Contract sprayers and larger farms need a battery-powered crop spraying drone for fields that a tractor cannot enter, such as wet paddies, terraces and tall crops. A crew carries it to the field in a small van or pickup, sets it up at the field edge, and refills and changes batteries many times a day. It works in dust, sun and its own spray, and is hosed down every evening. Tank and liquid lines see common pesticides and their solvents.

It is a middle-priced product. Cost matters, but a day lost in the spraying season costs the owner more than a slightly dearer part.

The maker is a small drone builder with its own machining, cutting and assembly benches. It buys from the usual outside trades: castings, rubber, sheet metal, composites, printed parts, plastics moulding and forming, profiles, fasteners, electronics and motors.

| Need | Target or limit |
|---|---|
| Yearly volume | 200 |
| Liquid carried | 30 litres (30 kg) |
| Aircraft with batteries, tank empty | 36.6 kg |
| Supply, to suit chargers in use | 53.2 V nominal |
| Hover power, tank full | 11.7 kW |
| Hover on one charge, tank full, a fifth of the charge left | at least 7 min |
| Full thrust against full weight | at least 1.3 |
| Spray rate; pressure in the lines | at least 8 l/min; 3 bar |
| Packed for transport, width x length x height | 850 x 1,300 x 1,100 mm |
| Hard landing with a full tank | 3 g without damage |
| Setting up and packing | one person, no tools |
| Changing batteries; taking out the tank for washing | no tools |
| Exposure | dust, spray, daily hosing |

## Design

**Lifting 30 litres**

The brief allows 36.6 kg plus 30 kg of liquid, so 66.6 kg flies: 653 N. Six rotors carry 109 N each in hover and need 142 N each for the 1.3 reserve.

Four rotors of the same total disc area would be 906 mm across instead of 740, and each arm would carry half as much thrust again. Eight would be smaller, but two more arms must be stowed. I take six, with neighbours turning opposite ways for yaw control.

Each rotor has two blades, 335 mm from pivot to tip, on pivots 35 mm from the shaft. I estimate 115 N at 4,100 rpm for 3.9 N m, and 175 N at 5,000 rpm for up to 6.6 N m. The direct-drive outrunner is rated 4.8 N m steady and 7 N m peak, so no reducer is needed. At 115 rpm per volt, 5,000 rpm takes 43.5 V plus about 4 V of drop, and a nearly empty pack gives about 48 V under load. That leaves 1% in voltage and 6% in peak torque, too little to rest on estimates, so both must be measured on a thrust stand. The shaft runs in two 6901 bearings. The lower one takes the lift against a shoulder, and the upper one floats on a wave washer.

A 58 g blade with its centre of mass about 160 mm out pulls 0.058 x 0.16 x 524² = 2.5 kN at full speed. The eye has about 117 mm² beside its bush, so it sees 22 MPa before any notch effect. Whether glass-filled nylon lasts there isn't shown: the notch, the lift's bending, fatigue and the water it takes up must be worked out, then proved by spinning. A top plate ties the two pivots together, and each pivot's shoulder stands 2 mm deep in the hub, so its thread carries no shear.

**Six long arms in a small van**

Unfolded, the motors stand 998 to 1,026 mm from their neighbours, so blade tips clear by at least 258 mm. That takes side arms of 740 mm. Detachable arms would pack smallest, but they put six power connectors and four hose joints in the spray every day. I fold them.

Folding all six down fails. The hinges sit about 700 mm up, and a 740 mm arm with its lamp is 809 mm long. The nose and tail arms, at 540 mm, can hang: their lamps stop 96 mm above the floor. The side arms must fold along the body. Their hinges are 463 mm apart, so on one level they would collide. I put the front pair on a lower level and the rear pair 53 mm higher, which leaves 18 mm between the 35 mm tubes.

There is a price. During unfolding, the lower arm's motor swings through the space where the upper arm's spray lance hangs. The rear lances therefore turn up 165° about their tubes first.

The frame follows from the two levels: 3 mm phenolic laminate plates 50 mm apart, with hinge blocks, rails and beams bolted between them as webs. Tubular posts round the bolts in the rails keep the box sections from crushing.

**A hinge that must not move in flight**

Full thrust puts 175 x 0.74 = 130 N m on a side hinge and 95 N m on the nose and tail. A pin and latch alone would carry that on small, wearing faces. Instead, base and knuckle are two halves of one 42 mm cylinder, and a sleeve screws over both. Its mouth wedges on a 30° cone and takes up the play. The side tongue, a half ring of 42 by 30 mm, has a section modulus of about 2,690 mm³. At its root, 126 N m gives 47 MPa. The nose and tail tongues bend their weaker way: 91 N m on about 960 mm³ gives 95 MPa if they carry it alone. That is near the fatigue strength of 6061-T6 before any notch, so the pin's share and the notches at all six roots have to be worked out before release. The carbon tube just outside the knuckle's spigot sees 175 x 0.58 / 1,268 mm³ = 80 MPa.

Leads and hoses pass through the hinge: a 10 mm lead and an 8 mm hose fit the knuckle's 23 mm bore. Folded side arms snap into polyurethane clips. I estimate that these hold 20 N m, against 14 N m from the arm at 1 g sideways. That is little margin on rough roads, the nose and tail arms hang free, and only washer friction holds the folded blades. On a pickup an arm could swing out at someone. A hook-and-loop strap, 20 by 1,200 mm, therefore ties each arm and its blades to the landing gear: the side arms to the legs, nose and tail to the braces. One end is glued to its tube, and for flight the strap is wound up there, as the model shows it.

**Liquid and current**

The tank drops through the frame onto rubber pads, with 3 mm of room on each side. Two keepers with thumb screws hold it down. A self-closing valve plugs into a strainer that stays on the aircraft. A hose coupling would be cheaper, but it is one more thing to undo, and it spills what is left in the tank. The liquid lies ahead of the rotors' centre and the batteries behind it, so when full they offset each other in part.

Two 5 l/min pumps feed eight 1.2 l/min nozzles on four lances under the side arms. The arms stand 20° off the lateral and the bars are turned 19° on them, so the bars lie within 1° of square to flight.

At 80% drive efficiency, 109 N a rotor needs about 11.6 kW. Seven minutes with a fifth left takes 11.6 x 7 / 60 / 0.8 = 1.7 kWh, or 32 Ah. One 20 Ah pack is too small. Two in parallel give 40 Ah, weigh 6.3 kg each to lift, and share a peak near 490 A between two 300 A sockets. They feed a board potted in a tray, with sealed plugs under a window in the rear deck.

**Making two hundred a year**

Plates are routed and rails sawn from stock profile, with no tooling. Hinge parts and most motor metalwork are milled or turned, with inside corners to suit the cutter; the motor clamp is sawn from a profile extruded for it. Blades (2,400 a year) and the split landing-gear tees (3,200 halves) repay injection moulds, so the tees have 1.5° of draft. The nose and tail housings are moulded too, for the boxes in them that hold frame posts, though 200 a year repays a mould slowly. The tank is rotation-moulded with an even 3 mm wall. Canopy and rear cover are formed from ASA sheet over rounded shapes. The potting tray is printed. Stators, magnets, bearings, controllers, pumps, packs, tubes and avionics are bought.

Assembly starts with the lower plate and pumps. Hinge bases, rails and the potted board go between the plates, then decks, legs and canopy. Each arm is built complete, pinned on and plugged in before the rear cover closes over the plugs. Blades go on last, after the motors have been tested. A damaged arm comes off with its pin, its plug and, on the sides, its hose.

**Against the brief**

- Volume: met in method. The two housing moulds are the weak point, as each serves only 200 aircraft a year.
- 30 litres: to be tested. I estimate 30.9 litres to the brim, a margin of only 3%.
- Aircraft mass: missed. My piece-by-piece estimate is 41.4 kg against 36.6 kg, so 71.4 kg flies full. Packs of 17 Ah save 1.9 kg and, at the target mass, still hover 34 Ah x 0.8 / 218 A = 7.5 min. With nothing else saved, 69.5 kg would draw about 233 A and hover 7.0 min, with nothing to spare, so these packs wait for the rest. The other 2.9 kg is nearly half of the hinge blocks and motor metalwork, about 6.5 kg, so it must come out of all the aluminium. Whether the strength allows that is still to be worked out.
- Supply: met, 53.2 V.
- Hover power: missed. At 71.4 kg each rotor gives 117 N, and the same sum gives about 12.9 kW. It falls to 11.6 kW once the mass is met, which is too near the limit of 11.7 kW to rest on a guessed efficiency and must then be measured.
- Hover time: 40 Ah x 0.8 / 242 A = 7.9 min on paper, and 7.5 min with the 17 Ah packs at the target mass. That is only 7% above the need; to be tested with those packs.
- Thrust: 6 x 175 / 700 N = 1.5 on paper; to be tested.
- Spray: the nozzles pass 9.6 l/min at 3 bar, and 8 l/min needs only 2.1 bar at the tips. Line losses are to be tested.
- Packed size: met within 850 x 1,300 x 1,100 mm, at 747 mm over a stowed blade, about 1,150 mm long and 968 mm over the tank handle, or 1,068 mm on its 100 mm dolly.
- Landing: to be tested. At 3 g a leg takes 525 N at 145 mm offset, which is 83 MPa in its tube without help from the brace. The tees are not worked out.
- Setting up and packing: no tools, met by hand sleeves and thumb screws. One person: missed, since the aircraft weighs about 29 kg even without its batteries. That is too much for one to lift, and the skids' foam ends would drag, so a ramp, a low dolly with braked castors and two lashings must come with it, none of them drawn yet. One person lifts an end at a time onto the dolly, about 15 kg, rolls it in and lashes both skids down to the vehicle, since the brakes alone do not hold it on rough roads. That is still to be tested with one person.
- Batteries and tank without tools: met, by pull pins and keepers.
- Dust and hosing: to be tested. The power board is potted and its plugs are sealed, but the battery sockets rely on the packs' plug housings above them and the electronics on the front deck on the canopy, and the motors are open for cooling air. The aluminium lances must also be tested against copper sprays. Solvents: missed, since ketones and aromatics, which some pesticides carry, soften the PVC fittings on the lances. Those fittings need a material that resists such solvents and still bonds.
- Cost: not costed.

Some weak spots remain. The drive leads have no fuses of their own and rely on the packs' protection. Each needs one by the power board, sealed but outside the resin so that it can be changed, and to be sized between its 82 A peak and what the lead stands. Room for the six is still to be found. The straps must be tested on rough roads, since those of the side arms hold the blades only about 50 mm from their tips. One left loose could reach a rotor in flight. Dust can clog their hooks, so they must also be tested dirty and wet, wound up under running rotors. Apart from its own tightness, only an O-ring's friction keeps a sleeve from shaking loose, so sleeves belong on the pre-flight check, as do straps. A sleeve that backs off can drop the aircraft, so each also needs a spring catch, released by hand. How it can hold the sleeve wherever the cone wedges, and still let it slide back 54 mm, has to be worked out.

The catches, the fuses, the solvent-proof fittings, the ramp, dolly and lashings, and the lower mass, with its smaller packs, are thus missed, and the model that follows has none of them. Its release waits for all of them, and even a first flight for the catches and fuses.

design.py (build123d, millimetres) builds the pieces and their assembly, and ends with product, the parts list, where each made piece names the folder of its shop programs. Its other words: bodies: what moves as one, the first standing still; joins: how the copies of a body hold; joints: a tree, each at 0 in the pose drawn; stops: copies that meet at the end of a range; cables: drawn only; order: each copy with the way it comes from, and how far; show: about six seconds of the product at work; carries: the load of its use; yearly: how many are made in a year; spec: the ratings, loads, sizes and flows of such a product; drives: what moves each axis; tools: tool points with their payload; balances: it walks, flies, swims or balances. Part 1 of 4:

FILE: design.py
"""Six-rotor folding crop sprayer, 30 litres, folded for transport. The nose points to -y."""
import functools
import math

from build123d import *


# ---- Frame: three levels of plates, one hinge block apart
PLATE = 3
BLOCK = 50
LOWER_Z = 654
LOW_Z = LOWER_Z + PLATE
MAIN_Z = LOW_Z + BLOCK
HIGH_Z = MAIN_Z + PLATE
DECK_Z = HIGH_Z + BLOCK
DECK_TOP = DECK_Z + PLATE
BOLT_HOLE, ACCESS_D = 5.5, 7.2
RAIL_X, RAIL_W, RAIL_WALL, RAIL_R = 170, 20, 1.5, 0.5
RAIL_Y = (-185, 190)
UPPER_RAIL_Y = (58, 190)
RAIL_BOLT_Y, UPPER_BOLT_Y = 20, 70
BEAM_Y, BEAM_W, BEAM_HALF, BEAM_WALL, BEAM_BOLT_X = -282, 10, 234, 1.5, 215
KEEL_Y, KEEL_WALL = (-385, BEAM_Y - BEAM_W / 2), 2
TAIL_BEAM_Y, TAIL_BEAM_HALF, TAIL_BEAM_BOLT_X = 289, 175, (36, 165)
POSTS, POST_D, POST_WALL, POST_SEAT = [(112, -345), (100, BEAM_Y)], 10, 2, 10.2
TANK_WINDOW = (134, -163, 30)  # half width, front, rear
PACK_WINDOW = (135, 55, 157)
GUIDE_W, GUIDE_L, GUIDE_PLAY = 24, 8.5, 0.3  # tongues in both plates, which run in grooves of the packs
LEDGE_SIZE, LEDGE_WALL, LEDGE_HALF, LEDGE_SCREW_X, LEDGE_SCREW_Y = 20, 2, 132, (25, 120), 43  # the angle under the packs' front ledge
SERVICE_WINDOW = (102, 206, 280)  # half width, front and rear of the opening over the power board
KEEPER_SCREW_Y, KEEPER_X, KEEPER_SLIDE, RIVET_NUT_D = (-95, -35), (125, 182), 8, 6
TAIL_BOSS = (80, 322)
COVER_SCREWS = [(200, 222), (112, 245)]
COVER_POST = 6
STANDOFF_HOLE, STANDOFF_D, STANDOFF_SHANK = 6.4, 8.74, 1.53  # PEM KFE broaching standoff, M4

# ---- Arm hinge: x along the straight arm, the pin along y below it
PIN_DROP, PIN_D, EAR_R, EAR_IN, EAR_OUT, LUG_HALF = 30, 8, 8, 10.1, 20, 9
EAR_ROOT, LUG_HEEL, NOTCH_R = -26, -28, 6.5
EAR_STOP = 15  # how far the ears of nose and tail reach below the pin, where the hanging arm's collar meets them
BUSH_D, BUSH_FLANGE, BUSH_L = 10, 15, 7.5
BLOCK_X = (-80, -10)
BLOCK_BORE, BLOCK_BOLT = 30, 19.5
FLAT_BOLTS, UPRIGHT_BOLTS = ([(x, s * BLOCK_BOLT) for x in rows for s in (1, -1)] for rows in ((-42, -72), (-32, -62)))  # for a lying and for an upright pin
HOSE_PORT_X, HOSE_PORT_D = -47, 16
FLAT_DOWELS, UPRIGHT_DOWELS = ([(x, s * BLOCK_BOLT) for s in (1, -1)] for x in (-52, HOSE_PORT_X))
DOWEL_D, DOWEL_L, DOWEL_OUT, DOWEL_SEAT, DOWEL_DEPTH, DOWEL_HOLE = 4, 10, 2.5, 3.97, 9, 4.1
COLLAR_HALF, COLLAR_UNDER, COLLAR_CORNER, COLLAR_END = 22, 21.5, 12, 16
LOCK_D, LOCK_PITCH, LOCK_PLAY = 42, 2, 0.05
CONE_END, CONE_ANGLE, SLEEVE_MOUTH = 19, 30, COLLAR_END + 0.5  # the sleeve's mouth wedges both halves together
TONGUE_END, RING_X, LOCK_RELIEF = 68, (69, 86), 4
SPIGOT_END, KNUCKLE_BORE, KNUCKLE_MOUTH, LEAD_IN = 160, 23, 27, 0.5
SLEEVE_D, SLEEVE_END, SLEEVE_TRAVEL, SLEEVE_THREAD = 48, 93, 54, (74.5, 82.5)
SLEEVE_BORE, SLEEVE_LIP, SLEEVE_BACK = (LOCK_D + LOCK_PLAY) / 2, 17.75, RING_X[1] + 0.5
SLEEVE_RING_X, SLEEVE_GROOVE = 89.8, (19.15, 2.65)  # for an O-ring 35 x 2
TUBE_SCREW_X = SLEEVE_END + SLEEVE_TRAVEL + 3.8

# ---- Arms
TUBE_D, TUBE_BORE = 35, 32
SHORT_ARM, LONG_ARM = 540, 740
NOSE_PIN_Y, TAIL_PIN_Y = -414, 375
SIDE_PIN_X, FRONT_PIN_Y, REAR_PIN_Y = 234, -218, 245
SWEEP = 20  # side arms off the lateral in flight
DOWN_FOLD, FRONT_FOLD, REAR_FOLD = 90, 106, 106.5
REST_X, REST_BASE, REST_BOLT, REST_H, RIB = 365, (55, 92), 9, 22, 3.5
CLIP_WALL, CLIP_W, CLIP_WRAP, CLIP_LIP = 8, 20, 242, 7  # each finger springs 3 aside, which holds about 20 N m against the arm's 14 at 1 g

# ---- Drive: x along the arm from the motor's axis, z from the tube's axis
TUBE_END = 50
CLAMP_X, CLAMP_D, CLAMP_TOP, CLAMP_WING, CLAMP_LUG, CLAMP_SLIT = (-46, 40), 41, 21, 4, (8, 30), 2
CLAMP_BORE, CLAMP_SIDE, CLAMP_FLAT = TUBE_D + 0.05, 20.8, 4
SET_SCREW_X, SET_HOLE = (-36, 32), 3.1  # two screws through the tube's wall keep the motor upright
CLAMP_SCREW_X, CLAMP_SCREW_Z = (-28, 22), -25.5
MOUNT_HALF, MOUNT_SCREW = 29, (20, 24.5)
LEAD_SLOT = (-20, 34, 14)  # middle, length, width
TRAY_X, TRAY_H, TRAY_FLOOR, TRAY_ROOM = (-96, 42), 13.5, 2, (-87, 39, 20)
TRAY_BAYS, TRAY_WALL = ((TRAY_ROOM[0], -27), (-13, 13)), 2.5  # where the room widens between the screws
LID_T, LID_SCREW = 1.52, (-91.5, 20)
PHASE_SLOT = (29, 22, 12)
ESC_X, ESC_HALF, ESC_H = (-82, 6), 18.5, 11
SEAT_Z = CLAMP_TOP + TRAY_H + LID_T
SEAT_D, SEAT_T, SEAT_BOSS, SEAT_SHOULDER = 92, 6, 36, 42
SEAT_VENTS, SEAT_VENT_R, SEAT_VENT_D = [side + k * 22 for side in (90, 270) for k in (-1, 0, 1)], 36.5, 11  # air inlets beside the tray
STATOR_Z, STATOR_D, STATOR_H, STATOR_SLOTS = 10, 86, 24, 24  # above the seat's foot
SEAT_H = STATOR_Z + STATOR_H
BEARING_BORE, BEARING_D, BEARING_W, BEARING_INNER, LOW_BEARING_Z = 12, 24, 6, 15.8, 6  # 6901
FIXED_SEAT, FLOATING_SEAT, JOURNAL = BEARING_D - 0.018, BEARING_D + 0.01, BEARING_BORE + 0.005  # N7 below, H7 above, k5
SEAT_BORE, PRELOAD_H, PRELOAD_T, SPACER_D = 20.5, 1.2, 0.3, 15
MAGNET_D, MAGNET_BORE, MAGNET_Z = 94, 87, (STATOR_Z - 1, SEAT_H)
BELL_D, BELL_Z, BELL_T, BELL_PAD = 98, (SEAT_H - 9, SEAT_H + 6.5), 2.5, 44
BELL_VENTS, BELL_VENT_R, BELL_VENT_D, BELL_VENT_H = 10, 52.5, 25, 3  # the posts between these slots fan the air out
SHAFT_HEAD, SHAFT_HOLE, SHAFT_PRESS = (18, 3), 15, 0.02
HUB_T, HUB_FOOT, HUB_SCREW, HUB_POST, HUB_SINK = 13.5, 44, 11, 12, 7
BAR_L, BAR_W, BLADE_PIVOT, CAP_T, PIVOT_HOLE, PIVOT_SINK = 88, 18, 35, 3.04, 8.02, 2
ROOT_D, ROOT_T, ROOT_WASHER, PIVOT_L = 28, 8, 1, 16
ROOT_BUSH, ROOT_PRESS = 12, 0.08
CORE_R, CORE_GAP, CORE_W, CORE_DEPTH, CORE_Y, CORE_L = 10.5, 35, 1.3, 2.2, 2.4, 5  # grooves that core the eye along its lines of force
BLADE_GAP = PIVOT_L - PIVOT_SINK - CAP_T
WAVE_H = BLADE_GAP - ROOT_T - 2 * ROOT_WASHER  # the spring washer, 1.7 when free
BLADE_SWING = {1: 202.5, -1: 222}  # from stowed until the leading or the trailing edge meets the hub
# span, leading edge, trailing edge, thickness, thickness of the edges, pitch angle; a pair lifts 115 N at 4100 rpm and 175 N at 5000
BLADE = [(4, 12.5, -13, 6.4, 6.2, 0), (22, 12.5, -17, 6.4, 5.2, 3), (50, 12.5, -26, 5.6, 2.6, 14), (90, 13, -40, 4.4, 1.1, 19), (170, 13, -31, 3.8, 1.1, 15), (255, 12.5, -21, 3, 1.1, 11), (335, 12, -12, 2.2, 1.1, 9)]
LENS_D, LENS_TIP, LENS_SKIRT, LENS_H, LENS_WALL, LAMP_BOARD_D, BOARD_T = 40, 22, 9, 28, 2.2, 34.6, 1.6
LENS_EYE = (13, 0.5)  # diameter and depth of the dish in its tip

# ---- Lances
LANCE_BACK, LANCE_OFFSET, LANCE_DROP, BAR_ANGLE, LANCE_SWING = 175, 39, 230, 19, 165
LANCE_D, LANCE_TOP, LANCE_WALL, LANCE_SEAT = 16, -8, 1.5, 41 / 64 * 25.4
HOLDER_D, HOLDER_L, HOLDER_BOSS, HOLDER_EAR, HOLDER_SCREW = 43, 26, (11, -24, 12), (35, 7), 30
STOP_PIN_R, STOP_PIN_D, STOP_PIN_HOLE, STOP_RING_T = 24.5, 4, 3.97, 3.04
BAR_D, BAR_WALL, BAR_HALF, BAR_BEND, BAR_DROP, BAR_START = 12, 1, 107, 24, 44, 6
BOND_GAP = 0.15
HOSE_SLOT_BACK, HOSE_SLOT, HOSE_BOW = 165, (36, 14), 48
PORT_D, PORT_PITCH, PORT_Z, PORT_DEPTH = 9.73, 0.907, 2, 14  # G1/8

# ---- Landing gear
LEG_Y, LEG_SPLAY, LEG_D, LEG_BORE = 149, 13, 30, 27
FOAM_D, FOAM_L, FOAM_END = 55, 215, 12
SKID_Z, SKID_Y = FOAM_D / 2, (-460, 495)
LEG_L = (LOWER_Z - SKID_Z) / math.cos(math.radians(LEG_SPLAY))
SKID_X = RAIL_X + LEG_L * math.sin(math.radians(LEG_SPLAY))
SOCKET_D, SOCKET_L, SOCKET_FLANGE, SOCKET_WIDE, SOCKET_FOOT, SOCKET_SEAT, SOCKET_BOLT, SOCKET_CROSS = 38, 78, 58, 40, 13, 20, 22, 60
SOCKET_BORE, SOCKET_HEAD = 24, 8
BRACE_Z, BRACE_D, BRACE_BORE = 235, 22, 19
SIDE_STRAP, END_STRAP, STRAP_GAP, STRAP_X = (LEG_D + 5, 150), (BRACE_D + 9, 100), 4, 75  # diameter and length of the arms' straps, wound up for flight
BRACE_X = SKID_X - (BRACE_Z - SKID_Z) * math.tan(math.radians(LEG_SPLAY))
TEE_WALL, TEE_GAP, TEE_BOSS, TEE_BOSS_H, DRAFT = 3.5, 0.4, 8.4, 9.5, 1.5
SKID_TEE = dict(run=42, branch=66, bore=LEG_D, angle=90, cross=28, along=38)
CROSS_BOSS, CROSS_BOSS_H = 9, 19  # the skid is bolted through, so that nothing of the tee stands below the foam
BRACE_TEE = dict(run=33, branch=70, bore=BRACE_D, angle=90 - LEG_SPLAY, under=18, along=45)
SADDLE, SADDLE_SCREW, SADDLE_T = (60, 46, 15), (22, 17), 3
FRONT_RADAR_TILT, REAR_RADAR_TILT = 10, -15

# ---- Tank
TANK_WALL, TANK_R, TANK_BODY_R, TANK_CORNER = 3, 8, 24, 40
PAD_T, PAD_R, PAD_X, PAD_Y = 8, 4, (138, 162), (-150, 40)
SHOULDER_Z = HIGH_Z + PAD_T
TANK_HALF, TANK_REAR, TANK_TOP = 182, 47, 895
BODY_HALF, BODY_Y, BODY_Z = 131, (-160, 27), 322
HANDLE_HALF, HANDLE_Y, HANDLE_TOP, HANDLE_BAR = 14, (-105, 45), 968, 22
FILLER_FOOT, FILLER_TOP = (-200, 900), (-110, 933)
FILLER_TILT = math.degrees(math.atan2(FILLER_TOP[1] - FILLER_FOOT[1], FILLER_TOP[0] - FILLER_FOOT[0]))
FILLER_HOLE, NECK_D, NECK_PITCH, NECK_H, NECK_BORE, NECK_RELIEF = 74, 85, 4, 21, 66, (1, 5)
FILLER_CAP_D, FILLER_CAP_Z, CAP_BAND, CAP_VENT_H, CAP_STRAP, CAP_LUG_GAP = 100, (4, 27), 6, 4, (56, 17), 2
THREAD_RELIEF = NECK_RELIEF[1] - NECK_RELIEF[0]
GASKET_T, GASKET_D = 2, (NECK_BORE + 2, NECK_D + 0.7)
CAP_ROOF = NECK_H + 0.8 * GASKET_T
BREATHER_D, BREATHER_L = 8, 10
OUTLET_AT, OUTLET_HOLE, OUTLET_D, OUTLET_H, OUTLET_THREAD, OUTLET_PITCH = (-32, -25), 30, 42, 14, 20.96, 1.814  # G1/2
VALVE_D, VALVE_L, DOCK_D, DOCK_MOUTH, DOCK_SCREW = 18, 22, 34, (30, 8), 25

# ---- Covers
SKIN, SKIN_R, HOUSING_WALL, HOUSING_RIM, HOUSING_Z = 2, 4, 2.8, 15, 650
NOSE_PEAK, NOSE_CORNER, NOSE_CHIN = (0, -428, 810), (131, -397, 793), (0, -393, HOUSING_Z)
RIDGE, CROWN, FLANK = (0, -224, 860), (118, -214, 841), (157, -195, 779)
CHEEK, SKIRT = (173, -283, 722), (175, -166, 723)
CANOPY_SCREWS = [(-352, 778), (-302, 747)]  # y, z
HEADLAMP_AT, HEADLAMP_D, HEADLAMP_L = (33, -409, 657), 22, 16
VENT_X, VENT_Z, VENT_PITCH, VENT = 58, (684, 666), 11, (18, 4, 28)
BROW_Z, BROW, STRAKE_X, STRAKE_Z, STRAKE_H = 785, (36, 3), (108, 113), (657, 722, 776), 5
SPACER_HALF, INSERT_D, INSERT_L = 8.5, 4, 4
HINGE_WINDOW = (-BLOCK / 2 - 0.6, BLOCK / 2 + 0.6), (HIGH_Z + BLOCK / 2 - PIN_DROP - EAR_STOP - 0.6, DECK_Z + 0.6)  # x and z
WING_Z = DECK_TOP + COVER_POST
COVER_TOP, HUMP_TOP, HUMP_BLEND = 802, 812, 3
HUMP_VENT, HUMP_VENT_Y, HUMP_VENT_Z = (102, 16), 295, (783, 791)  # the sweep of the cutter that opens the slot
COVER_PLAN = [(138, 56), (171, 56), (171, 163), (236, 224), (236, 300), (170, 303), (72, 353), (66, 369), (0, 369), (0, 164), (40, 164), (40, 190), (96, 190), (96, 164), (138, 164)]
TAIL_WALL, TAIL_Z, TAIL_APRON = [(0, 359), (58, 359), (150, 304)], (690, WING_Z - 1), 665

# ---- Supply, pumps and avionics
PACK_X, PACK_HALF, PACK_Y, PACK_Z, PACK_LEDGE = 68, 67, (52, 160), (520, 834), 4
PACK_WELL = (86, 54, 22)  # room for four fingers under the handle
PLUG_Y, PLUG_Z, PLUG_SCREW, PACK_LEAD, LATCH_Y, LATCH_GRIP = 174, (745, 776), 14, 8, 180, 40
POWER_AT, POWER_SIZE, POWER_T, POWER_SCREW = (0, 243), (168, 62), 2, (93, 10)
POT_WALL, POT_GAP, POT_H, POT_FILL, POT_REST, POWER_Z, PACK_LEAD_D = 2, 1, 16, 14.5, 8, 4, 8
SOCKET_X, SOCKET_ROWS, TAIL_SOCKET_Y, PUMP_SOCKET, PACK_PAD_Y = 36, (-21, -1, 19), 1, (12, -23), -21  # on the board
DRIVE_SHELL, PUMP_SHELL, SHELL_H, SHELL_WALL, MATE_Z, MATE_LEAD_Z = (24, 14), (12, 12), 16, 2, (9.5, 32), 24
LATCH_BEAD = (4, 0.6, (11, 13.5))  # width, height and span of the barb on each side of a socket
POLE_X, POLE_HOLE, PACK_HOLE = (-1.5, 6.5), 4, 6  # plated holes for the minus and plus pins of a drive socket, and for the packs' leads
FUSES, FUSE_ROOM = [(16, -10, -90), (-16, -10, -90), (-41, -11, 180)], (10, 5, 3.5)  # x, y and angle
VOLTS, HOVER_AMPS = 53.2, 220  # 14 cells at their nominal 3.8 V; 60.9 V when full
LEAD_HOLE_X, LEAD_HOLE_D, HOSE_HOLE_D, BEAM_HOLE_D, RADAR_HOLES = 75, 14, 12, 8, [(-145, -140), (-145, 150), (-60, -216)]
ALTIMETER_AT, ALTIMETER, ALTIMETER_SCREW = (-68, -322), (60, 44, 16), 20
BRACKET_T, BRACKET_Y, BRACKET_FLANGE, BRACKET_BOLT, BRACKET_Z = 3.04, 31, 23, (45, 45), 294
PUMP_X, PUMP_Z, PUMP_D, PUMP_SCREW = (-12, -77), 440, 58, (22, 24)
METER_Z, METER_SCREW, METER_PORTS, METER_INLET = 600, 30, (10, 27), 18
MAST_X, MAST_H, MAST_D, MAST_FOOT = -20, 48, 16, 4
MAST_BORE, MAST_PORT = 10.2, (8, 10)  # the way out for the lead: diameter and height
AERIAL_AT = (203, 171)
MODULES = {"Flight controller": (0, -285), "CAN hub": (-76, -318), "Power module": (-66, -252), "Radio": (70, -312), "Positioning receiver": (62, -250)}
FOAM_PAD = (46, 66, 4)

UP, DOWN = (Align.CENTER, Align.CENTER, Align.MIN), (Align.CENTER, Align.CENTER, Align.MAX)
SIDES = (1, -1)


def polar(r, angle):
    return (r * math.cos(math.radians(angle)), r * math.sin(math.radians(angle)))


def both(points):
    """The points and their mirror images across x = 0."""
    return [(s * p[0], *p[1:]) for s in SIDES for p in points]


def whole(half):
    """A symmetric outline from its right half."""
    return [*half, *((-x, y) for x, y in reversed(half) if x)]


def corners(x, y):
    return [(x, y), (-x, y), (-x, -y), (x, -y)]


def facing(point, way):
    """A place whose z points that way."""
    return Location(Plane(Vector(point), z_dir=Vector(way)))


def region(points):
    """A flat outline that faces +z, whichever way round its points run."""
    turning = sum(a[0] * b[1] - a[1] * b[0] for a, b in zip(points, [*points[1:], points[0]]))
    with BuildSketch() as outline:
        Polygon(*(points if turning > 0 else points[::-1]), align=None)
    return outline.sketch


def slab(x, y, z):
    """A box between these limits."""
    with BuildPart() as box:
        with Locations((min(x), min(y), min(z))):
            Box(abs(x[1] - x[0]), abs(y[1] - y[0]), abs(z[1] - z[0]), align=Align.MIN)
    return box.part


def rod(d, start, end):
    with BuildPart() as bar:
        with Locations(facing(start, Vector(end) - Vector(start))):
            Cylinder(d / 2, (Vector(end) - Vector(start)).length, align=UP)
    return bar.part


def turned(profile, axis=Axis.Z):
    """A body of revolution from (radius, length) corners."""
    with BuildPart() as body:
        with BuildSketch(Plane.XZ if axis == Axis.Z else Plane.XY):
            add(region(profile if axis == Axis.Z else [(x, r) for r, x in profile]))
        revolve(axis=axis)
    return body.part


def plane_of(a, b, c, inside):
    """The plane through three corners, facing away from a point inside the body."""
    normal = (Vector(b) - Vector(a)).cross(Vector(c) - Vector(a))
    return Plane(a, z_dir=normal if normal.dot(Vector(a) - Vector(inside)) > 0 else -normal)


def level(x=None, y=None, z=None, way=1):
    return Plane((x or 0, y or 0, z or 0), z_dir=[way * (v is not None) for v in (x, y, z)])


def mirrored(planes):
    flip = lambda v: (-v.X, v.Y, v.Z)
    return [*planes, *(Plane(flip(p.origin), z_dir=flip(p.z_dir)) for p in planes if abs(p.z_dir.X) > 1e-6)]


def faceted(planes, radius=0, inset=0):
    """The body behind all these planes, its edges rounded; inset gives the inside of a wall that thick."""
    with BuildPart() as body:
        Box(2400, 2400, 2400)
        for plane in planes:
            split(bisect_by=plane.offset(-max(radius, inset)), keep=Keep.BOTTOM)
        if radius > inset:
            offset(amount=radius - inset, kind=Kind.ARC)
    return body.part


def boxed(x, y, z):
    return [level(x=x[1]), level(x=x[0], way=-1), level(y=y[1]), level(y=y[0], way=-1), level(z=z[1]), level(z=z[0], way=-1)]


# ---------------------------------------------------------------- Tank

FILLER = Location((0, (FILLER_FOOT[0] + FILLER_TOP[0]) / 2, (FILLER_FOOT[1] + FILLER_TOP[1]) / 2), (FILLER_TILT, 0, 0))


@functools.cache
def tank_body():
    mid = (0, -90, 800)
    across = lambda a, b: plane_of((0, *a), (0, *b), (1, *b), mid)
    along = lambda a, b: plane_of((a[0], 0, a[1]), (b[0], 0, b[1]), (b[0], 1, b[1]), mid)
    undercut, band = across(CROWN[1:], (-163, 720)), plane_of((120, -214, 841), (160, -188, 779), (113, *FILLER_FOOT), mid)
    shoulders = [level(x=TANK_HALF), along((TANK_HALF, 778), (165, 808)), along((165, 808), (140, 822)), level(z=830), level(z=SHOULDER_Z, way=-1), level(y=TANK_REAR), undercut, band]
    hump = [across(CROWN[1:], FILLER_FOOT), across(FILLER_FOOT, FILLER_TOP), level(z=932), across((-100, 932), (-72, 897)), undercut, band, level(z=770, way=-1), level(y=-30),
            plane_of((105, *FILLER_TOP), (113, *FILLER_FOOT), (168, -140, 807), mid), plane_of((105, *FILLER_TOP), (160, -132, 810), (100, -72, 897), mid)]
    turret = [along((140, 822), (105, TANK_TOP)), level(z=TANK_TOP), level(z=780, way=-1), level(y=TANK_REAR), level(y=-150, way=-1)]
    with BuildPart() as tank:
        for planes in (shoulders, hump, turret):
            add(faceted(mirrored(planes), TANK_R))
        corner = Plane((BODY_HALF - TANK_CORNER, BODY_Y[0], BODY_Z), z_dir=(1, -1, -1))
        add(faceted([*boxed((-BODY_HALF, BODY_HALF), BODY_Y, (BODY_Z, 770)), *mirrored([corner])], TANK_BODY_R))
        with BuildSketch(Plane.YZ) as loop:
            with Locations((sum(HANDLE_Y) / 2, HANDLE_TOP - 60)):
                RectangleRounded(HANDLE_Y[1] - HANDLE_Y[0], 120, 12)
                RectangleRounded(HANDLE_Y[1] - HANDLE_Y[0] - 2 * HANDLE_BAR, 120 - 2 * HANDLE_BAR, 6, mode=Mode.SUBTRACT)
        handle = extrude(loop.sketch, HANDLE_HALF, both=True, mode=Mode.PRIVATE)
        add(handle.fillet(6, [e for f in handle.faces().filter_by(Axis.X) for e in f.edges()]))
        for s in SIDES:  # recesses for the keepers
            ramp = [plane_of((s * BODY_HALF, y, z), (s * BODY_HALF, y + dz, z + dy), (s * (BODY_HALF - 8), y + 8 * dy * k, z + 8 * dz * k), (s * 140, -65, 668))
                    for y, z, dy, dz, k in ((-120, 0, 1, 0, 1), (-10, 0, 1, 0, -1), (0, LOWER_Z - PLATE - 6, 0, 1, 1), (0, 692, 0, 1, -1))]
            add(faceted([*ramp, level(x=s * (BODY_HALF - 8), way=-s), level(x=s * (BODY_HALF + 2), way=s)]), mode=Mode.SUBTRACT)
    return tank.part


def make_tank():
    with BuildPart() as tank:
        add(tank_body())
        offset(amount=-TANK_WALL, kind=Kind.ARC, mode=Mode.SUBTRACT)
        with Locations(FILLER):
            Cylinder(FILLER_HOLE / 2, 4 * TANK_WALL, mode=Mode.SUBTRACT)
        with Locations((*OUTLET_AT, BODY_Z)):
            Cylinder(OUTLET_HOLE / 2, 4 * TANK_WALL, mode=Mode.SUBTRACT)
    return tank.part


def make_filler_neck():
    r, bore, spigot, (low, high) = NECK_D / 2, NECK_BORE / 2, FILLER_HOLE / 2 - 0.1, NECK_RELIEF
    return turned([(bore, -TANK_WALL), (spigot - 0.5, -TANK_WALL), (spigot, 0.5 - TANK_WALL), (spigot, 0), (r, 0), (r, low), (r - 4, low), (r - 4, high), (r, high), (r, NECK_H - 2), (r - 2, NECK_H),
                   (bore + 2, NECK_H), (bore + 2, NECK_H - 2), (bore, NECK_H - 2)])  # M85 x 4


def make_filler_cap():
    (foot, top), r, roof, (reach, wide) = FILLER_CAP_Z, FILLER_CAP_D / 2, CAP_ROOF, CAP_STRAP
    with BuildPart() as cap:
        with Locations((0, 0, foot)):
            Cylinder(r + 1, CAP_BAND, align=UP)
        with BuildSketch(Plane.XY.offset(foot + CAP_BAND)) as grip:
            Circle(r)
            with Locations((-reach / 2, 0)):
                RectangleRounded(reach, wide, 2)
            fillet([v for v in grip.vertices() if abs(math.hypot(v.X, v.Y) - r) < 0.01 and v.X < 0], 3.5)
            with PolarLocations(r + 9.5, 10, -135, 300):
                Circle(12, mode=Mode.SUBTRACT)
        extrude(amount=top - foot - CAP_BAND)
        add(washer(2 * r + 2, 4 * r, foot + CAP_BAND + CAP_LUG_GAP), mode=Mode.SUBTRACT)
        add(turned([(0, foot), (NECK_D / 2 + 1, foot), (NECK_D / 2, foot + 1), (NECK_D / 2, roof - THREAD_RELIEF), (NECK_D / 2 + 0.3, roof - THREAD_RELIEF), (NECK_D / 2 + 0.3, roof), (0, roof)]), mode=Mode.SUBTRACT)
        with BuildSketch(Plane.XY.offset(top)) as vent:
            Circle(12)
            with Locations((-reach / 2, 0)):
                RectangleRounded(reach, wide, 2)
            fillet([v for v in vent.vertices() if abs(math.hypot(v.X, v.Y) - 12) < 0.01 and v.X < 0], 4)
        extrude(amount=CAP_VENT_H)
        with BuildSketch(Plane.XY.offset(top)):
            with PolarLocations(33, 5, -120, 300):
                SlotOverall(26, 3.4)
        extrude(amount=-1, mode=Mode.SUBTRACT)
        Cylinder(BREATHER_D / 2, 2 * top + 20, mode=Mode.SUBTRACT)  # M8 for the breather
    return cap.part


def make_cap_gasket():
    return washer(*GASKET_D, GASKET_T)


def make_outlet_boss():
    r, spigot, bore = OUTLET_D / 2, OUTLET_HOLE / 2 - 0.1, OUTLET_THREAD / 2
    return turned([(bore, -OUTLET_H), (r - 1, -OUTLET_H), (r, 1 - OUTLET_H), (r, 0), (spigot, 0), (spigot, TANK_WALL - 0.5), (spigot - 0.5, TANK_WALL), (bore, TANK_WALL)])  # G1/2


def make_tank_pad():
    with BuildPart() as pad:
        with BuildSketch():
            RectangleRounded(PAD_X[1] - PAD_X[0], PAD_Y[1] - PAD_Y[0], PAD_R)
        extrude(amount=PAD_T)
    return pad.part


# ---------------------------------------------------------------- Covers

NOSE_MID = (0, -300, 720)
CANOPY_FACETS = [plane_of(*three, NOSE_MID) for three in ((NOSE_PEAK, NOSE_CORNER, RIDGE), (NOSE_CORNER, CROWN, FLANK), (NOSE_CORNER, FLANK, CHEEK), (FLANK, CHEEK, SKIRT))]
NOSE_FACE = plane_of(NOSE_PEAK, NOSE_CORNER, NOSE_CHIN, NOSE_MID)
CANOPY_SIDE = [(-440, 786), (-392, 786), (-283, SHOULDER_Z), (-166, SHOULDER_Z), (-217, 836), (-217, 880), (-440, 880)]
CANOPY_PLAN = whole([(0, NOSE_PEAK[1] - 1), (200, NOSE_PEAK[1] - 1 + 200 * (NOSE_CORNER[1] - NOSE_PEAK[1]) / NOSE_CORNER[0]), (200, -100)])


def on_facet(plane, y, z):
    """The point of a facet at that y and z."""
    n, o = plane.z_dir, plane.origin
    return Vector(o.X - (n.Y * (y - o.Y) + n.Z * (z - o.Z)) / n.X, y, z)


CANOPY_SCREW_AT = [facing((s * (p := on_facet(CANOPY_FACETS[2], y, z)).X, p.Y, p.Z), (s * (n := CANOPY_FACETS[2].z_dir).X, n.Y, n.Z)) for s in SIDES for y, z in CANOPY_SCREWS]


@functools.cache
def canopy_body(inset=0):
    """The form over which the canopy is drawn, with run-out at both ends."""
    ends = [Plane((0, -440, 810), z_dir=(0, -1, 0.4)), Plane((0, -195, 860), z_dir=(0, 1, 0.5)), level(z=690, way=-1)]
    return faceted(mirrored(CANOPY_FACETS) + ends, SKIN_R, inset)


def canopy_side():
    with BuildSketch() as side:
        add(region(CANOPY_SIDE))
        fillet([v for v in side.vertices() if (round(v.X), round(v.Y)) in (CANOPY_SIDE[1], CANOPY_SIDE[4])], 6.5)
    return side.sketch


def make_canopy():
    with BuildPart() as canopy:
        add(canopy_body())
        add(canopy_body(SKIN), mode=Mode.SUBTRACT)
        with BuildSketch(Plane.YZ):
            add(canopy_side())
        extrude(amount=200, both=True, mode=Mode.INTERSECT)
        with BuildSketch():
            add(region(CANOPY_PLAN))
        extrude(amount=900, mode=Mode.INTERSECT)
        with Locations(*CANOPY_SCREW_AT):
            Cylinder(1.7, 4 * SKIN, mode=Mode.SUBTRACT)
    return canopy.part


def drafted(x, z, y, way):
    """The sides of a prism that has these limits at that y and narrows toward that way."""
    lean = way * math.tan(math.radians(1))
    return [*(Plane((v, y, 0), z_dir=(s, lean, 0)) for v, s in zip(x, (-1, 1))), *(Plane((0, y, v), z_dir=(0, lean, s)) for v, s in zip(z, (-1, 1)))]


def spacer(x, y, z, way, planes):
    """A box between two plates, from the wall to just past the post that is glued into it."""
    root, end, half = y - way * 36, y + way * SPACER_HALF, SPACER_HALF - HOUSING_WALL
    with BuildPart() as box:
        add(faceted([*drafted((x - SPACER_HALF, x + SPACER_HALF), z, root, way), level(y=end, way=way), *(p.offset(-1.5) for p in planes)]))
        add(faceted([*drafted((x - half, x + half), (z[0] + HOUSING_WALL + 0.4, z[1] - HOUSING_WALL - 0.4), end, -way), *(p.offset(-HOUSING_WALL) for p in planes)]), mode=Mode.SUBTRACT)
    return box.part


KNEE, NOSE_FOOT = (136.5, -381, CHEEK[2]), (*CHEEK[:2], HOUSING_Z + 2)
NOSE_FLANK = plane_of(NOSE_CORNER, CHEEK, NOSE_FOOT, NOSE_MID)
NOSE_SHAPE = mirrored([NOSE_FACE, NOSE_FLANK, plane_of(KNEE, NOSE_FOOT, (131, -366, HOUSING_Z), NOSE_MID), *(p.offset(-SKIN) for p in CANOPY_FACETS)])
NOSE_REAR = BEAM_Y - BEAM_W / 2 - 0.3


def nose_panel():
    """The sunk field of the front face."""
    with BuildPart() as panel:
        add(faceted(mirrored([level(x=112), Plane((0, 0, 790), z_dir=(0.13, 0, 1)), level(z=HOUSING_Z + 5, way=-1), level(y=-340), level(y=-450, way=-1)])))
        add(faceted(mirrored([NOSE_FACE, level(y=0)]), 0, 1), mode=Mode.SUBTRACT)
    return panel.part


def nose_strake():
    """A rib at the side of the sunk field, highest at the knee."""
    n, o = NOSE_FACE.z_dir, NOSE_FACE.origin
    on_face = lambda x, z, lift: (x, o.Y - (n.X * (x - o.X) + n.Z * (z - o.Z)) / n.Y - lift, z)
    (low, knee, high), ridge = STRAKE_Z, [on_face(x, STRAKE_Z[1], STRAKE_H) for x in STRAKE_X]
    slopes = [plane_of(*ridge, on_face(STRAKE_X[0], z, 0.3), NOSE_MID) for z in (low, high)]
    return faceted([*drafted(STRAKE_X, (low, high), on_face(STRAKE_X[0], knee, 0)[1], -1), *slopes, NOSE_FACE.offset(-1.5).reverse()])


def lamp_seats():
    r = HEADLAMP_D / 2
    with BuildPart() as seats:
        with Locations(*(facing((x, y + HEADLAMP_L, z), (0, -1, 0)) for x, y, z in both([HEADLAMP_AT]))):
            Cone(r + 0.1, r + 0.3, HEADLAMP_L, align=UP)
            Cone(r - 1.4, r - 1, HEADLAMP_L, align=DOWN)
    return seats.part


@functools.cache
def nose_moulding():
    hem = Plane(NOSE_CHIN, z_dir=(0, math.tan(math.radians(1)), -1))
    with BuildPart() as fittings:
        with Locations(*(facing((x, y + 1, z), (0, 1, 0)) for x, y, z in both([HEADLAMP_AT]))):
            Cone(HEADLAMP_D / 2 + 2.2, HEADLAMP_D / 2 + 2.6, 30, align=UP)
        add(faceted([*NOSE_SHAPE, level(y=0), hem.reverse()]), mode=Mode.SUBTRACT)
    with BuildPart() as nose:
        add(faceted([*NOSE_SHAPE, hem, level(y=NOSE_REAR)]))
        add(nose_panel(), mode=Mode.SUBTRACT)
        add(fittings.part)
        add(strake := nose_strake())
        mirror(strake, Plane.YZ)
        add(faceted([*NOSE_SHAPE, level(y=0)], 0, HOUSING_WALL), mode=Mode.SUBTRACT)
        add(faceted(mirrored([Plane(NOSE_PEAK, z_dir=(0.237, -1, 0)), NOSE_FLANK, level(y=0), level(z=730, way=-1), level(z=900)]), 0, HOUSING_RIM), mode=Mode.SUBTRACT)
        for y, z in CANOPY_SCREWS:  # pads for the canopy's screws
            add(pad := faceted([*drafted((0, 200), (z - 6, z + 2), y, 1), level(y=y + 4), CANOPY_FACETS[2].offset(-SKIN - 1.5 * HOUSING_WALL).reverse(), *(p.offset(-1.5) for p in NOSE_SHAPE)]))
            mirror(pad, Plane.YZ)
        for x, y in both(POSTS[:1]):
            add(spacer(x, y, (LOW_Z, MAIN_Z), 1, NOSE_SHAPE))
        add(lamp_seats(), mode=Mode.SUBTRACT)
        with BuildSketch(Plane.XZ.offset(360)):
            for s in SIDES:
                with Locations(*((s * (VENT_X + k * VENT_PITCH + (VENT_Z[0] - z) * math.tan(math.radians(VENT[2]))), z) for z in VENT_Z for k in range(3))):
                    SlotOverall(VENT[0], VENT[1], rotation=90 + s * VENT[2])
            with Locations((0, BROW_Z)):
                SlotOverall(*BROW)
        extrude(amount=70, mode=Mode.SUBTRACT)
        add(slab(HINGE_WINDOW[0], (-440, -380), HINGE_WINDOW[1]), mode=Mode.SUBTRACT)
    return nose.part


def make_nose_housing():
    with BuildPart() as nose:
        add(nose_moulding())
        for x, y in both(POSTS[:1]):
            add(rod(POST_SEAT, (x, y, LOW_Z), (x, y, MAIN_Z)), mode=Mode.SUBTRACT)
        with Locations(*CANOPY_SCREW_AT):
            Cylinder(INSERT_D / 2, 12, align=DOWN, mode=Mode.SUBTRACT)
    return nose.part


@functools.cache
def cover_body(inset=0):
    """The rear cover's raised shapes on their flat ground."""
    ground, floor = WING_Z + SKIN, level(z=WING_Z - 12, way=-1)

    def slope(a, b, top, run):
        """The flank to the right of the top edge a to b, which spreads by run down to the ground."""
        out = Vector(b[1] - a[1], a[0] - b[0], 0).normalized()
        return Plane((*a, top), z_dir=out * (top - ground) + Vector(0, 0, run))

    flank, back = slope((152, 0), (152, 1), COVER_TOP, 16), slope((152, 290), (58, 337), COVER_TOP, 9)
    rail = [flank, back, slope((131, 1), (131, 0), COVER_TOP, 10), slope((0, 35), (1, 35), COVER_TOP, 12), level(z=COVER_TOP), floor]
    rim = [flank, back, slope((52, 322), (146, 275), COVER_TOP, 16), level(x=30, way=-1), level(z=COVER_TOP), floor]
    hump = [slope((59, 305), (59, 335), HUMP_TOP, 9), slope((59, 335), (51, 355), HUMP_TOP, 9), slope((1, 355), (0, 355), HUMP_TOP, 10), slope((0, 304), (1, 304), HUMP_TOP, 9), level(z=HUMP_TOP), floor]
    crease = Plane(hump[0].intersect(rim[2]).position, z_dir=hump[0].z_dir + rim[2].z_dir)  # filled, since the sheet can't be drawn into so sharp a corner
    blend = [crease.offset(HUMP_BLEND), hump[3].offset(-2), level(x=50, way=-1), level(x=80), level(y=325), level(z=COVER_TOP), floor]
    with BuildPart() as form:
        add(slab((-270, 270), (0, 400), (WING_Z - 15, ground - inset)))
        add(faceted(mirrored(hump), SKIN_R, inset))
        for planes in (rail, rim, blend):
            add(ridge := faceted(planes, SKIN_R, inset))
            mirror(ridge, Plane.YZ)
    return form.part


def cover_outline():
    with BuildSketch() as plan:
        add(region([*COVER_PLAN[9:], *COVER_PLAN[:9]]))
        mirror(about=Plane.YZ)
        fillet([v for v in plan.vertices() if abs(v.X) > 1], 6.5)
    return plan.sketch


def make_rear_cover():
    with BuildPart() as cover:
        add(cover_body())
        add(cover_body(SKIN), mode=Mode.SUBTRACT)
        extrude(cover_outline(), 900, mode=Mode.INTERSECT)
        with Locations(*((x, y, WING_Z) for x, y in both(COVER_SCREWS))):
            Cylinder(2.25, 4 * SKIN, mode=Mode.SUBTRACT)
        with BuildSketch(Plane.XY.offset(HUMP_VENT_Z[0])):
            with Locations((0, HUMP_VENT_Y)):
                SlotOverall(*HUMP_VENT)
        extrude(amount=HUMP_VENT_Z[1] - HUMP_VENT_Z[0], mode=Mode.SUBTRACT)
    return cover.part


TAIL_SHAPE = mirrored([plane_of((*a, 0), (*b, 0), (*b, 1), (0, 0, 0)).offset(HOUSING_WALL) for a, b in zip(TAIL_WALL, TAIL_WALL[1:])])


@functools.cache
def tail_moulding():
    (low, high), (wide, front) = TAIL_Z, TAIL_WALL[-1]
    with BuildPart() as tail:
        with BuildSketch(Plane.XZ.offset(-front)):
            add(region(whole([(wide, high), (wide, low), (TAIL_WALL[1][0], low), (BLOCK / 2, TAIL_APRON)])))
        extrude(amount=-70, taper=1)
        add(faceted(TAIL_SHAPE), mode=Mode.INTERSECT)
        add(faceted(TAIL_SHAPE, 0, HOUSING_WALL), mode=Mode.SUBTRACT)
        for x, y in both([TAIL_BOSS]):
            add(spacer(x, y, (HIGH_Z, DECK_Z), -1, TAIL_SHAPE))
        add(slab(HINGE_WINDOW[0], (350, 400), HINGE_WINDOW[1]), mode=Mode.SUBTRACT)
    return tail.part


def make_tail_housing():
    with BuildPart() as tail:
        add(tail_moulding())
        for x, y in both([TAIL_BOSS]):
            add(rod(POST_SEAT, (x, y, HIGH_Z), (x, y, DECK_Z)), mode=Mode.SUBTRACT)
    return tail.part


# ---------------------------------------------------------------- Arm hinge


def tangent(x, z):
    """Where a line from that point touches the underside of the eye round the pin."""
    reach, toward = math.hypot(x, z + PIN_DROP), math.degrees(math.atan2(z + PIN_DROP, x))
    touch = polar(EAR_R, toward - math.copysign(math.degrees(math.acos(EAR_R / reach)), x))
    return (touch[0], touch[1] - PIN_DROP)


def side_view(points, rounded):
    """An outline that takes in the eye round the pin; some corners have the cutter's radius."""
    with BuildSketch() as side:
        add(region(points))
        fillet([v for v in side.vertices() if (round(v.X, 3), round(v.Y, 3)) in rounded], NOTCH_R)
        with Locations((0, -PIN_DROP)):
            Circle(EAR_R)
    return side.sketch


def cone(x):
    """The radius of the lock's cone there."""
    return LOCK_R + (CONE_END - x) * math.tan(math.radians(CONE_ANGLE))


def pin_seat(d, half):
    """A bore for the hinge pin between two faces, with a lead-in at each."""
    r = d / 2
    return Pos(0, 0, -PIN_DROP) * Rot(90, 0, 0) * turned([(0, -half), (r + LEAD_IN, -half), (r, LEAD_IN - half), (r, half - LEAD_IN), (r + LEAD_IN, half), (0, half)])


LOCK_R, SPIGOT_R, RELIEF_X = (LOCK_D - LOCK_PLAY) / 2, TUBE_BORE / 2 - 0.1, RING_X[0] + 1
EYE_TOP, STOP_X = EAR_R - PIN_DROP, PIN_DROP - COLLAR_UNDER
PLAIN_EAR = [tangent(EAR_ROOT, -BLOCK / 2)]
STOP_EAR = [(0, -PIN_DROP - EAR_STOP), (STOP_X, -PIN_DROP - EAR_STOP), (STOP_X, -PIN_DROP), (EAR_R ** 2 / STOP_X, EAR_R * math.sqrt(1 - (EAR_R / STOP_X) ** 2) - PIN_DROP)]


def base_side(ear):
    (back, face), half = BLOCK_X, BLOCK / 2
    return side_view([(back, half), (back, -half), (EAR_ROOT, -half), *ear, (0, -PIN_DROP), (0, EYE_TOP), (face, EYE_TOP), (face, 0), (TONGUE_END, 0), (TONGUE_END, half)],
                     [(EAR_ROOT, -half), (face, EYE_TOP), (face, 0), (TONGUE_END, 0)])


def dowel_hole():
    """Blind, down from z = 0, with the drill's point."""
    return turned([(0, 0), (DOWEL_SEAT / 2, 0), (DOWEL_SEAT / 2, -DOWEL_DEPTH), (0, -DOWEL_DEPTH - 0.3 * DOWEL_SEAT)])


def hinge_block(ear):
    half, c, face = BLOCK / 2, COLLAR_HALF, BLOCK_X[1]
    with BuildPart() as base:
        add(slab(BLOCK_X, (-half, half), (-half, half)))
        with BuildSketch(Plane.YZ.offset(face)):
            add(region(whole([(c, -NOTCH_R), (c, c - COLLAR_CORNER), (c - COLLAR_CORNER, c)])))
        extrude(amount=CONE_END - face)
        add(turned([(LOCK_R, CONE_END), (BLOCK, CONE_END), (BLOCK, 0), (cone(0), 0)], Axis.X), mode=Mode.SUBTRACT)
        add(rod(2 * LOCK_R, (CONE_END, 0, 0), (TONGUE_END, 0, 0)))
        chamfer(base.faces().sort_by(Axis.X)[-1].edges(), 1)
        for s in SIDES:
            add(slab((BLOCK_X[0], STOP_X), (s * EAR_IN, s * EAR_OUT), (-PIN_DROP - EAR_STOP, EYE_TOP + NOTCH_R)))
        with BuildSketch(Plane.XZ):
            add(base_side(ear))
        extrude(amount=half, both=True, mode=Mode.INTERSECT)
        add(turned([(0, BLOCK_X[0]), (BLOCK_BORE / 2, BLOCK_X[0]), (BLOCK_BORE / 2, TONGUE_END - 1), (BLOCK_BORE / 2 + 1, TONGUE_END), (0, TONGUE_END)], Axis.X), mode=Mode.SUBTRACT)
        add(pin_seat(PIN_D + 0.03, EAR_OUT), mode=Mode.SUBTRACT)
        with Locations(Plane.XZ):
            with Locations(*UPRIGHT_BOLTS):
                Cylinder(BOLT_HOLE / 2, BLOCK, mode=Mode.SUBTRACT)
    return base.part


def make_hinge_base():
    with BuildPart() as base:
        add(hinge_block(PLAIN_EAR))
        add(rod(HOSE_PORT_D, (HOSE_PORT_X, -BLOCK, 0), (HOSE_PORT_X, BLOCK, 0)), mode=Mode.SUBTRACT)
        with Locations(*(facing((x, s * BLOCK / 2, z), (0, s, 0)) for x, z in UPRIGHT_DOWELS for s in SIDES)):  # in both faces, for left and right
            add(dowel_hole(), mode=Mode.SUBTRACT)
    return base.part


def make_end_hinge_base():
    """For nose and tail. Its four cross holes hold it on the milling fixture."""
    with BuildPart() as base:
        add(hinge_block(STOP_EAR))
        with Locations(*FLAT_BOLTS):
            Cylinder(BOLT_HOLE / 2, BLOCK, mode=Mode.SUBTRACT)
        with Locations(*(facing((x, y, -BLOCK / 2), (0, 0, -1)) for x, y in FLAT_DOWELS)):
            add(dowel_hole(), mode=Mode.SUBTRACT)
    return base.part


KNUCKLE_PROFILE = [(cone(COLLAR_END), COLLAR_END), (LOCK_R, CONE_END), (LOCK_R, RELIEF_X), (LOCK_D / 2 - 1.5, RELIEF_X), (LOCK_D / 2 - 1.5, RELIEF_X + LOCK_RELIEF), (LOCK_D / 2, RELIEF_X + LOCK_RELIEF),
                   (LOCK_D / 2, RING_X[1] - 1.5), (LOCK_D / 2 - 1.5, RING_X[1]), (SPIGOT_R, RING_X[1]), (SPIGOT_R, SPIGOT_END - 1), (SPIGOT_R - 1, SPIGOT_END)]  # M42 x 2


def lug_side():
    return side_view([(-0.1, -PIN_DROP), (-0.1, EYE_TOP), (NOTCH_R, EYE_TOP), (NOTCH_R, 0), (COLLAR_END, 0), (COLLAR_END, LUG_HEEL), tangent(COLLAR_END, LUG_HEEL)], [(NOTCH_R, EYE_TOP)])


def make_knuckle():
    with BuildPart() as knuckle:
        add(turned([(0, COLLAR_END), *KNUCKLE_PROFILE, (0, SPIGOT_END)], Axis.X))
        Box(2 * SPIGOT_END, 2 * COLLAR_HALF, BLOCK, mode=Mode.INTERSECT)
        add(slab((NOTCH_R, COLLAR_END), (-COLLAR_HALF, COLLAR_HALF), (-COLLAR_UNDER, 0)))
        with BuildSketch(Plane.XZ):
            with Locations((RING_X[0], 0)):
                RectangleRounded(2 * RING_X[0], BLOCK, NOTCH_R, align=(Align.MAX, Align.MIN))
        extrude(amount=BLOCK, both=True, mode=Mode.SUBTRACT)
        with BuildSketch(Plane.XZ):
            add(lug_side())
        extrude(amount=LUG_HALF, both=True)
        bore, mouth = KNUCKLE_BORE / 2, KNUCKLE_MOUTH / 2
        add(turned([(0, NOTCH_R), (mouth, NOTCH_R), (bore, NOTCH_R + mouth - bore), (bore, SPIGOT_END - 1), (bore + 1, SPIGOT_END), (0, SPIGOT_END)], Axis.X), mode=Mode.SUBTRACT)
        add(pin_seat(BUSH_D, LUG_HALF), mode=Mode.SUBTRACT)
        add(rod(4, (TUBE_SCREW_X, -BLOCK, 0), (TUBE_SCREW_X, BLOCK, 0)), mode=Mode.SUBTRACT)
    return knuckle.part


SLEEVE_CONE = [(cone(SLEEVE_MOUTH), SLEEVE_MOUTH), (SLEEVE_BORE, CONE_END - LOCK_PLAY / math.tan(math.radians(CONE_ANGLE)))]


def make_lock_sleeve():
    r, bore, lip, back, (groove, wide) = SLEEVE_D / 2, SLEEVE_BORE, SLEEVE_LIP, SLEEVE_BACK, SLEEVE_GROOVE
    return turned([SLEEVE_CONE[0], (r - 0.5, SLEEVE_MOUTH), (r, SLEEVE_MOUTH + 0.5), (r, SLEEVE_END - 3), (r - 3, SLEEVE_END), (lip, SLEEVE_END),
                   (lip, SLEEVE_RING_X + wide / 2), (groove, SLEEVE_RING_X + wide / 2), (groove, SLEEVE_RING_X - wide / 2), (lip, SLEEVE_RING_X - wide / 2), (lip, back), (bore + 0.2, back), (bore + 0.2, SLEEVE_THREAD[1]),
                   (LOCK_D / 2, SLEEVE_THREAD[1]), (LOCK_D / 2, SLEEVE_THREAD[0]), (bore, SLEEVE_THREAD[0]), SLEEVE_CONE[1]], Axis.X)  # M42 x 2


def carbon_tube(d, bore, start, end):
    with BuildPart() as tube:
        add(rod(d, (start, 0, 0), (end, 0, 0)))
        add(rod(bore, (start, 0, 0), (end, 0, 0)), mode=Mode.SUBTRACT)
    return tube.part


def arm_tube(length, inner=0):
    """z is the motor's side; inner is the side that folds against the body, where the hose comes out."""
    with BuildPart() as tube:
        add(carbon_tube(TUBE_D, TUBE_BORE, RING_X[1], length + TUBE_END))
        with BuildSketch():
            with Locations((length + LEAD_SLOT[0], 0)):
                SlotOverall(*LEAD_SLOT[1:])
        extrude(amount=TUBE_D, mode=Mode.SUBTRACT)
        across = Vector(0, 0, TUBE_D) if inner else Vector(0, TUBE_D, 0)
        add(rod(4.5, Vector(TUBE_SCREW_X, 0, 0) - across, Vector(TUBE_SCREW_X, 0, 0) + across), mode=Mode.SUBTRACT)
        for x in SET_SCREW_X:
            add(rod(SET_HOLE, (length + x, 0, 0), (length + x, TUBE_D, 0)), mode=Mode.SUBTRACT)
        if inner:
            with BuildSketch(Plane.XZ):
                with Locations((length - LANCE_BACK - HOSE_SLOT_BACK, 0)):
                    SlotOverall(*HOSE_SLOT)
            extrude(amount=-inner * TUBE_D, mode=Mode.SUBTRACT)
    return tube.part


def make_short_arm_tube():
    return arm_tube(SHORT_ARM)


def make_long_arm_tube_a():
    return arm_tube(LONG_ARM, 1)


def make_long_arm_tube_b():
    return arm_tube(LONG_ARM, -1)


def make_arm_clip():
    """Snaps round the folded arm; it opens toward -y between two flared lips, and its foot is flat."""
    r, end = (TUBE_D + CLIP_WALL) / 2, 90 - CLIP_WRAP / 2
    with BuildPart() as clip:
        with BuildSketch():
            SlotArc(Edge.make_circle(r, start_angle=end, end_angle=180 - end), CLIP_WALL)
            for s in SIDES:
                with Locations(Pos(s * polar(r, end)[0], polar(r, end)[1]) * Rot(0, 0, -90 + 25 * s) * Pos(CLIP_LIP / 2, 0)):
                    SlotCenterToCenter(CLIP_LIP, CLIP_WALL - 0.02)
            add(region(whole([(REST_H / 2 - 1, TUBE_D / 2 + CLIP_WALL), (REST_H / 2 - 1, TUBE_D / 2 + 0.5)])))
        extrude(amount=CLIP_W / 2, taper=0.5)
        mirror(about=Plane.XY)
    return clip.part

def make_arm_rest():
    """A ribbed strut from two bolt tubes to the pad that carries the clip."""
    (x, y), pad, lean = REST_BASE, TUBE_D / 2 + CLIP_WALL, math.tan(math.radians(1))
    strut = Pos(x / 2, (y + pad + RIB / 2) / 2) * Rot(0, 0, math.degrees(math.atan2(y - pad - RIB / 2, x)))
    length = math.hypot(x, y - pad - RIB / 2)
    with BuildPart() as rest:
        for place, size, high in ((Pos(x, y), (2 * REST_BOLT, RIB), BLOCK / 2 - 1), (strut, (length - 1, RIB - 0.4), REST_H / 2 - 1), (Pos(0, pad + RIB / 2), (REST_H, RIB), REST_H / 2)):
            with BuildSketch():
                with Locations(place):
                    Rectangle(*size)
            extrude(amount=high, taper=1)
        with BuildSketch():
            add(region([(1 - REST_H / 2, pad + 1), (REST_H / 2 - 1, pad + 1), (x + REST_BOLT + 4, y - 3), (x + REST_BOLT, y), (x - REST_BOLT - 4, y)]))
        extrude(amount=RIB / 2 - 0.2)
        with Locations((x - REST_BOLT, y), (x + REST_BOLT, y)):
            Cone(6.3, 6.3 - lean * BLOCK / 2, BLOCK / 2, align=UP)
            Cone(BOLT_HOLE / 2, BOLT_HOLE / 2 + lean * BLOCK / 4, BLOCK / 2, align=UP, mode=Mode.SUBTRACT)
        mirror(about=Plane.XY)
    return rest.part


# ---------------------------------------------------------------- Drive


def clamp_section():
    with BuildSketch() as section:
        Circle(CLAMP_D / 2)
        add(region(whole([(MOUNT_HALF, CLAMP_TOP), (MOUNT_HALF, CLAMP_TOP - CLAMP_WING), (CLAMP_SIDE, CLAMP_TOP - CLAMP_WING), (CLAMP_SIDE, -CLAMP_FLAT)])))
        with Locations((0, -CLAMP_LUG[1] + 8)):
            RectangleRounded(2 * CLAMP_LUG[0], 16, 1)
        Circle(CLAMP_BORE / 2, mode=Mode.SUBTRACT)
    return section.sketch


def make_motor_clamp():
    with BuildPart() as clamp:
        with BuildSketch(Plane.YZ.offset(CLAMP_X[0])):
            add(clamp_section())
        extrude(amount=CLAMP_X[1] - CLAMP_X[0])
        chamfer([e for e in clamp.edges().filter_by(GeomType.CIRCLE).group_by(Axis.X)[0] if abs(e.radius - CLAMP_BORE / 2) < 0.01], LEAD_IN)
        for x in SET_SCREW_X:
            add(rod(3, (x, 0, 0), (x, CLAMP_SIDE, 0)), mode=Mode.SUBTRACT)
        add(slab(CLAMP_X, (-CLAMP_SLIT / 2, CLAMP_SLIT / 2), (-CLAMP_LUG[1], 0)), mode=Mode.SUBTRACT)
        with BuildSketch():
            with Locations((LEAD_SLOT[0], 0)):
                SlotOverall(*LEAD_SLOT[1:])
            with Locations(*corners(*MOUNT_SCREW)):
                Circle(2.25)
        extrude(amount=CLAMP_TOP, mode=Mode.SUBTRACT)
        for x in CLAMP_SCREW_X:
            add(rod(4.5, (x, 0, CLAMP_SCREW_Z), (x, CLAMP_LUG[0], CLAMP_SCREW_Z)), mode=Mode.SUBTRACT)
            add(rod(4, (x, 0, CLAMP_SCREW_Z), (x, -CLAMP_LUG[0], CLAMP_SCREW_Z)), mode=Mode.SUBTRACT)
    return clamp.part


def tray_outline():
    with BuildSketch() as plan:
        with Locations((sum(TRAY_X) / 2, 0)):
            RectangleRounded(TRAY_X[1] - TRAY_X[0], 2 * MOUNT_HALF, 6)
    return plan.sketch


LID_SCREWS = [(LID_SCREW[0], s * LID_SCREW[1]) for s in SIDES]


def make_controller_tray():
    with BuildPart() as tray:
        extrude(tray_outline(), TRAY_H)
        with BuildSketch(Plane.XY.offset(TRAY_FLOOR)):
            with Locations(((TRAY_ROOM[0] + TRAY_ROOM[1]) / 2, 0)):
                RectangleRounded(TRAY_ROOM[1] - TRAY_ROOM[0], 2 * TRAY_ROOM[2], 5)
            for start, end in TRAY_BAYS:
                with Locations(((start + end) / 2, 0)):
                    RectangleRounded(end - start, 2 * (MOUNT_HALF - TRAY_WALL), 5)
        extrude(amount=TRAY_H, mode=Mode.SUBTRACT)
        with BuildSketch():
            with Locations((LEAD_SLOT[0], 0)):
                SlotOverall(*LEAD_SLOT[1:])
            with Locations(*corners(*MOUNT_SCREW)):
                Circle(2.25)
            with Locations(*LID_SCREWS):
                Circle(1.5)
        extrude(amount=TRAY_H, mode=Mode.SUBTRACT)
    return tray.part


def make_tray_lid():
    with BuildPart() as lid:
        with BuildSketch():
            add(tray_outline())
            with Locations((PHASE_SLOT[0], 0)):
                SlotOverall(*PHASE_SLOT[1:], rotation=90, mode=Mode.SUBTRACT)
            with Locations(*corners(*MOUNT_SCREW)):
                Circle(2.25, mode=Mode.SUBTRACT)
            with Locations(*LID_SCREWS):
                Circle(1.7, mode=Mode.SUBTRACT)
        extrude(amount=LID_T)
    return lid.part


SEAT_OUTSIDE = [(SEAT_D / 2 - 3, 0), (SEAT_D / 2, 3), (SEAT_D / 2, SEAT_T), (SEAT_SHOULDER / 2, SEAT_T), (SEAT_SHOULDER / 2, STATOR_Z), (SEAT_BOSS / 2 - 0.025, STATOR_Z), (SEAT_BOSS / 2 - 0.025, SEAT_H - 0.5), (SEAT_BOSS / 2 - 0.525, SEAT_H)]
SEAT_VENT_AT = [polar(SEAT_VENT_R, a) for a in SEAT_VENTS]
SPACER_Z = (LOW_BEARING_Z + BEARING_W, SEAT_H - BEARING_W)
PRELOAD_Z = SPACER_Z[1] - PRELOAD_H
UPPER_SEAT = [(FLOATING_SEAT / 2 + LEAD_IN, SEAT_H), (FLOATING_SEAT / 2, SEAT_H - LEAD_IN), (FLOATING_SEAT / 2, PRELOAD_Z), (SEAT_BORE / 2, PRELOAD_Z)]
LOWER_SEAT = [(FIXED_SEAT / 2 + LEAD_IN, 0), (FIXED_SEAT / 2, LEAD_IN), (FIXED_SEAT / 2, SPACER_Z[0]), (SEAT_BORE / 2, SPACER_Z[0])]


def make_stator_seat():
    """The lower bearing takes the lift against its shoulder; the upper one floats on a wave washer."""
    with BuildPart() as seat:
        add(turned([*SEAT_OUTSIDE, *UPPER_SEAT, *LOWER_SEAT[::-1]]))
        with BuildSketch():
            with Locations((PHASE_SLOT[0], 0)):
                SlotOverall(*PHASE_SLOT[1:], rotation=90)
            with Locations(*SEAT_VENT_AT):
                Circle(SEAT_VENT_D / 2)
            with Locations(*corners(*MOUNT_SCREW)):
                Circle(2)
        extrude(amount=SEAT_T, mode=Mode.SUBTRACT)
    return seat.part


def make_bearing_spacer():
    """Takes the end screw's force from one inner ring to the other."""
    r, bore, length = SPACER_D / 2, BEARING_BORE / 2 + 0.05, SPACER_Z[1] - SPACER_Z[0]
    return turned([(bore, 0), (r, 0), (r, length), (bore + 0.3, length), (bore, length - 0.3)])


BELL_SEAT, BELL_ROOM, BELL_NOSE = MAGNET_D / 2 + 0.025, MAGNET_D / 2 - 2, BEARING_INNER / 2 - 0.3
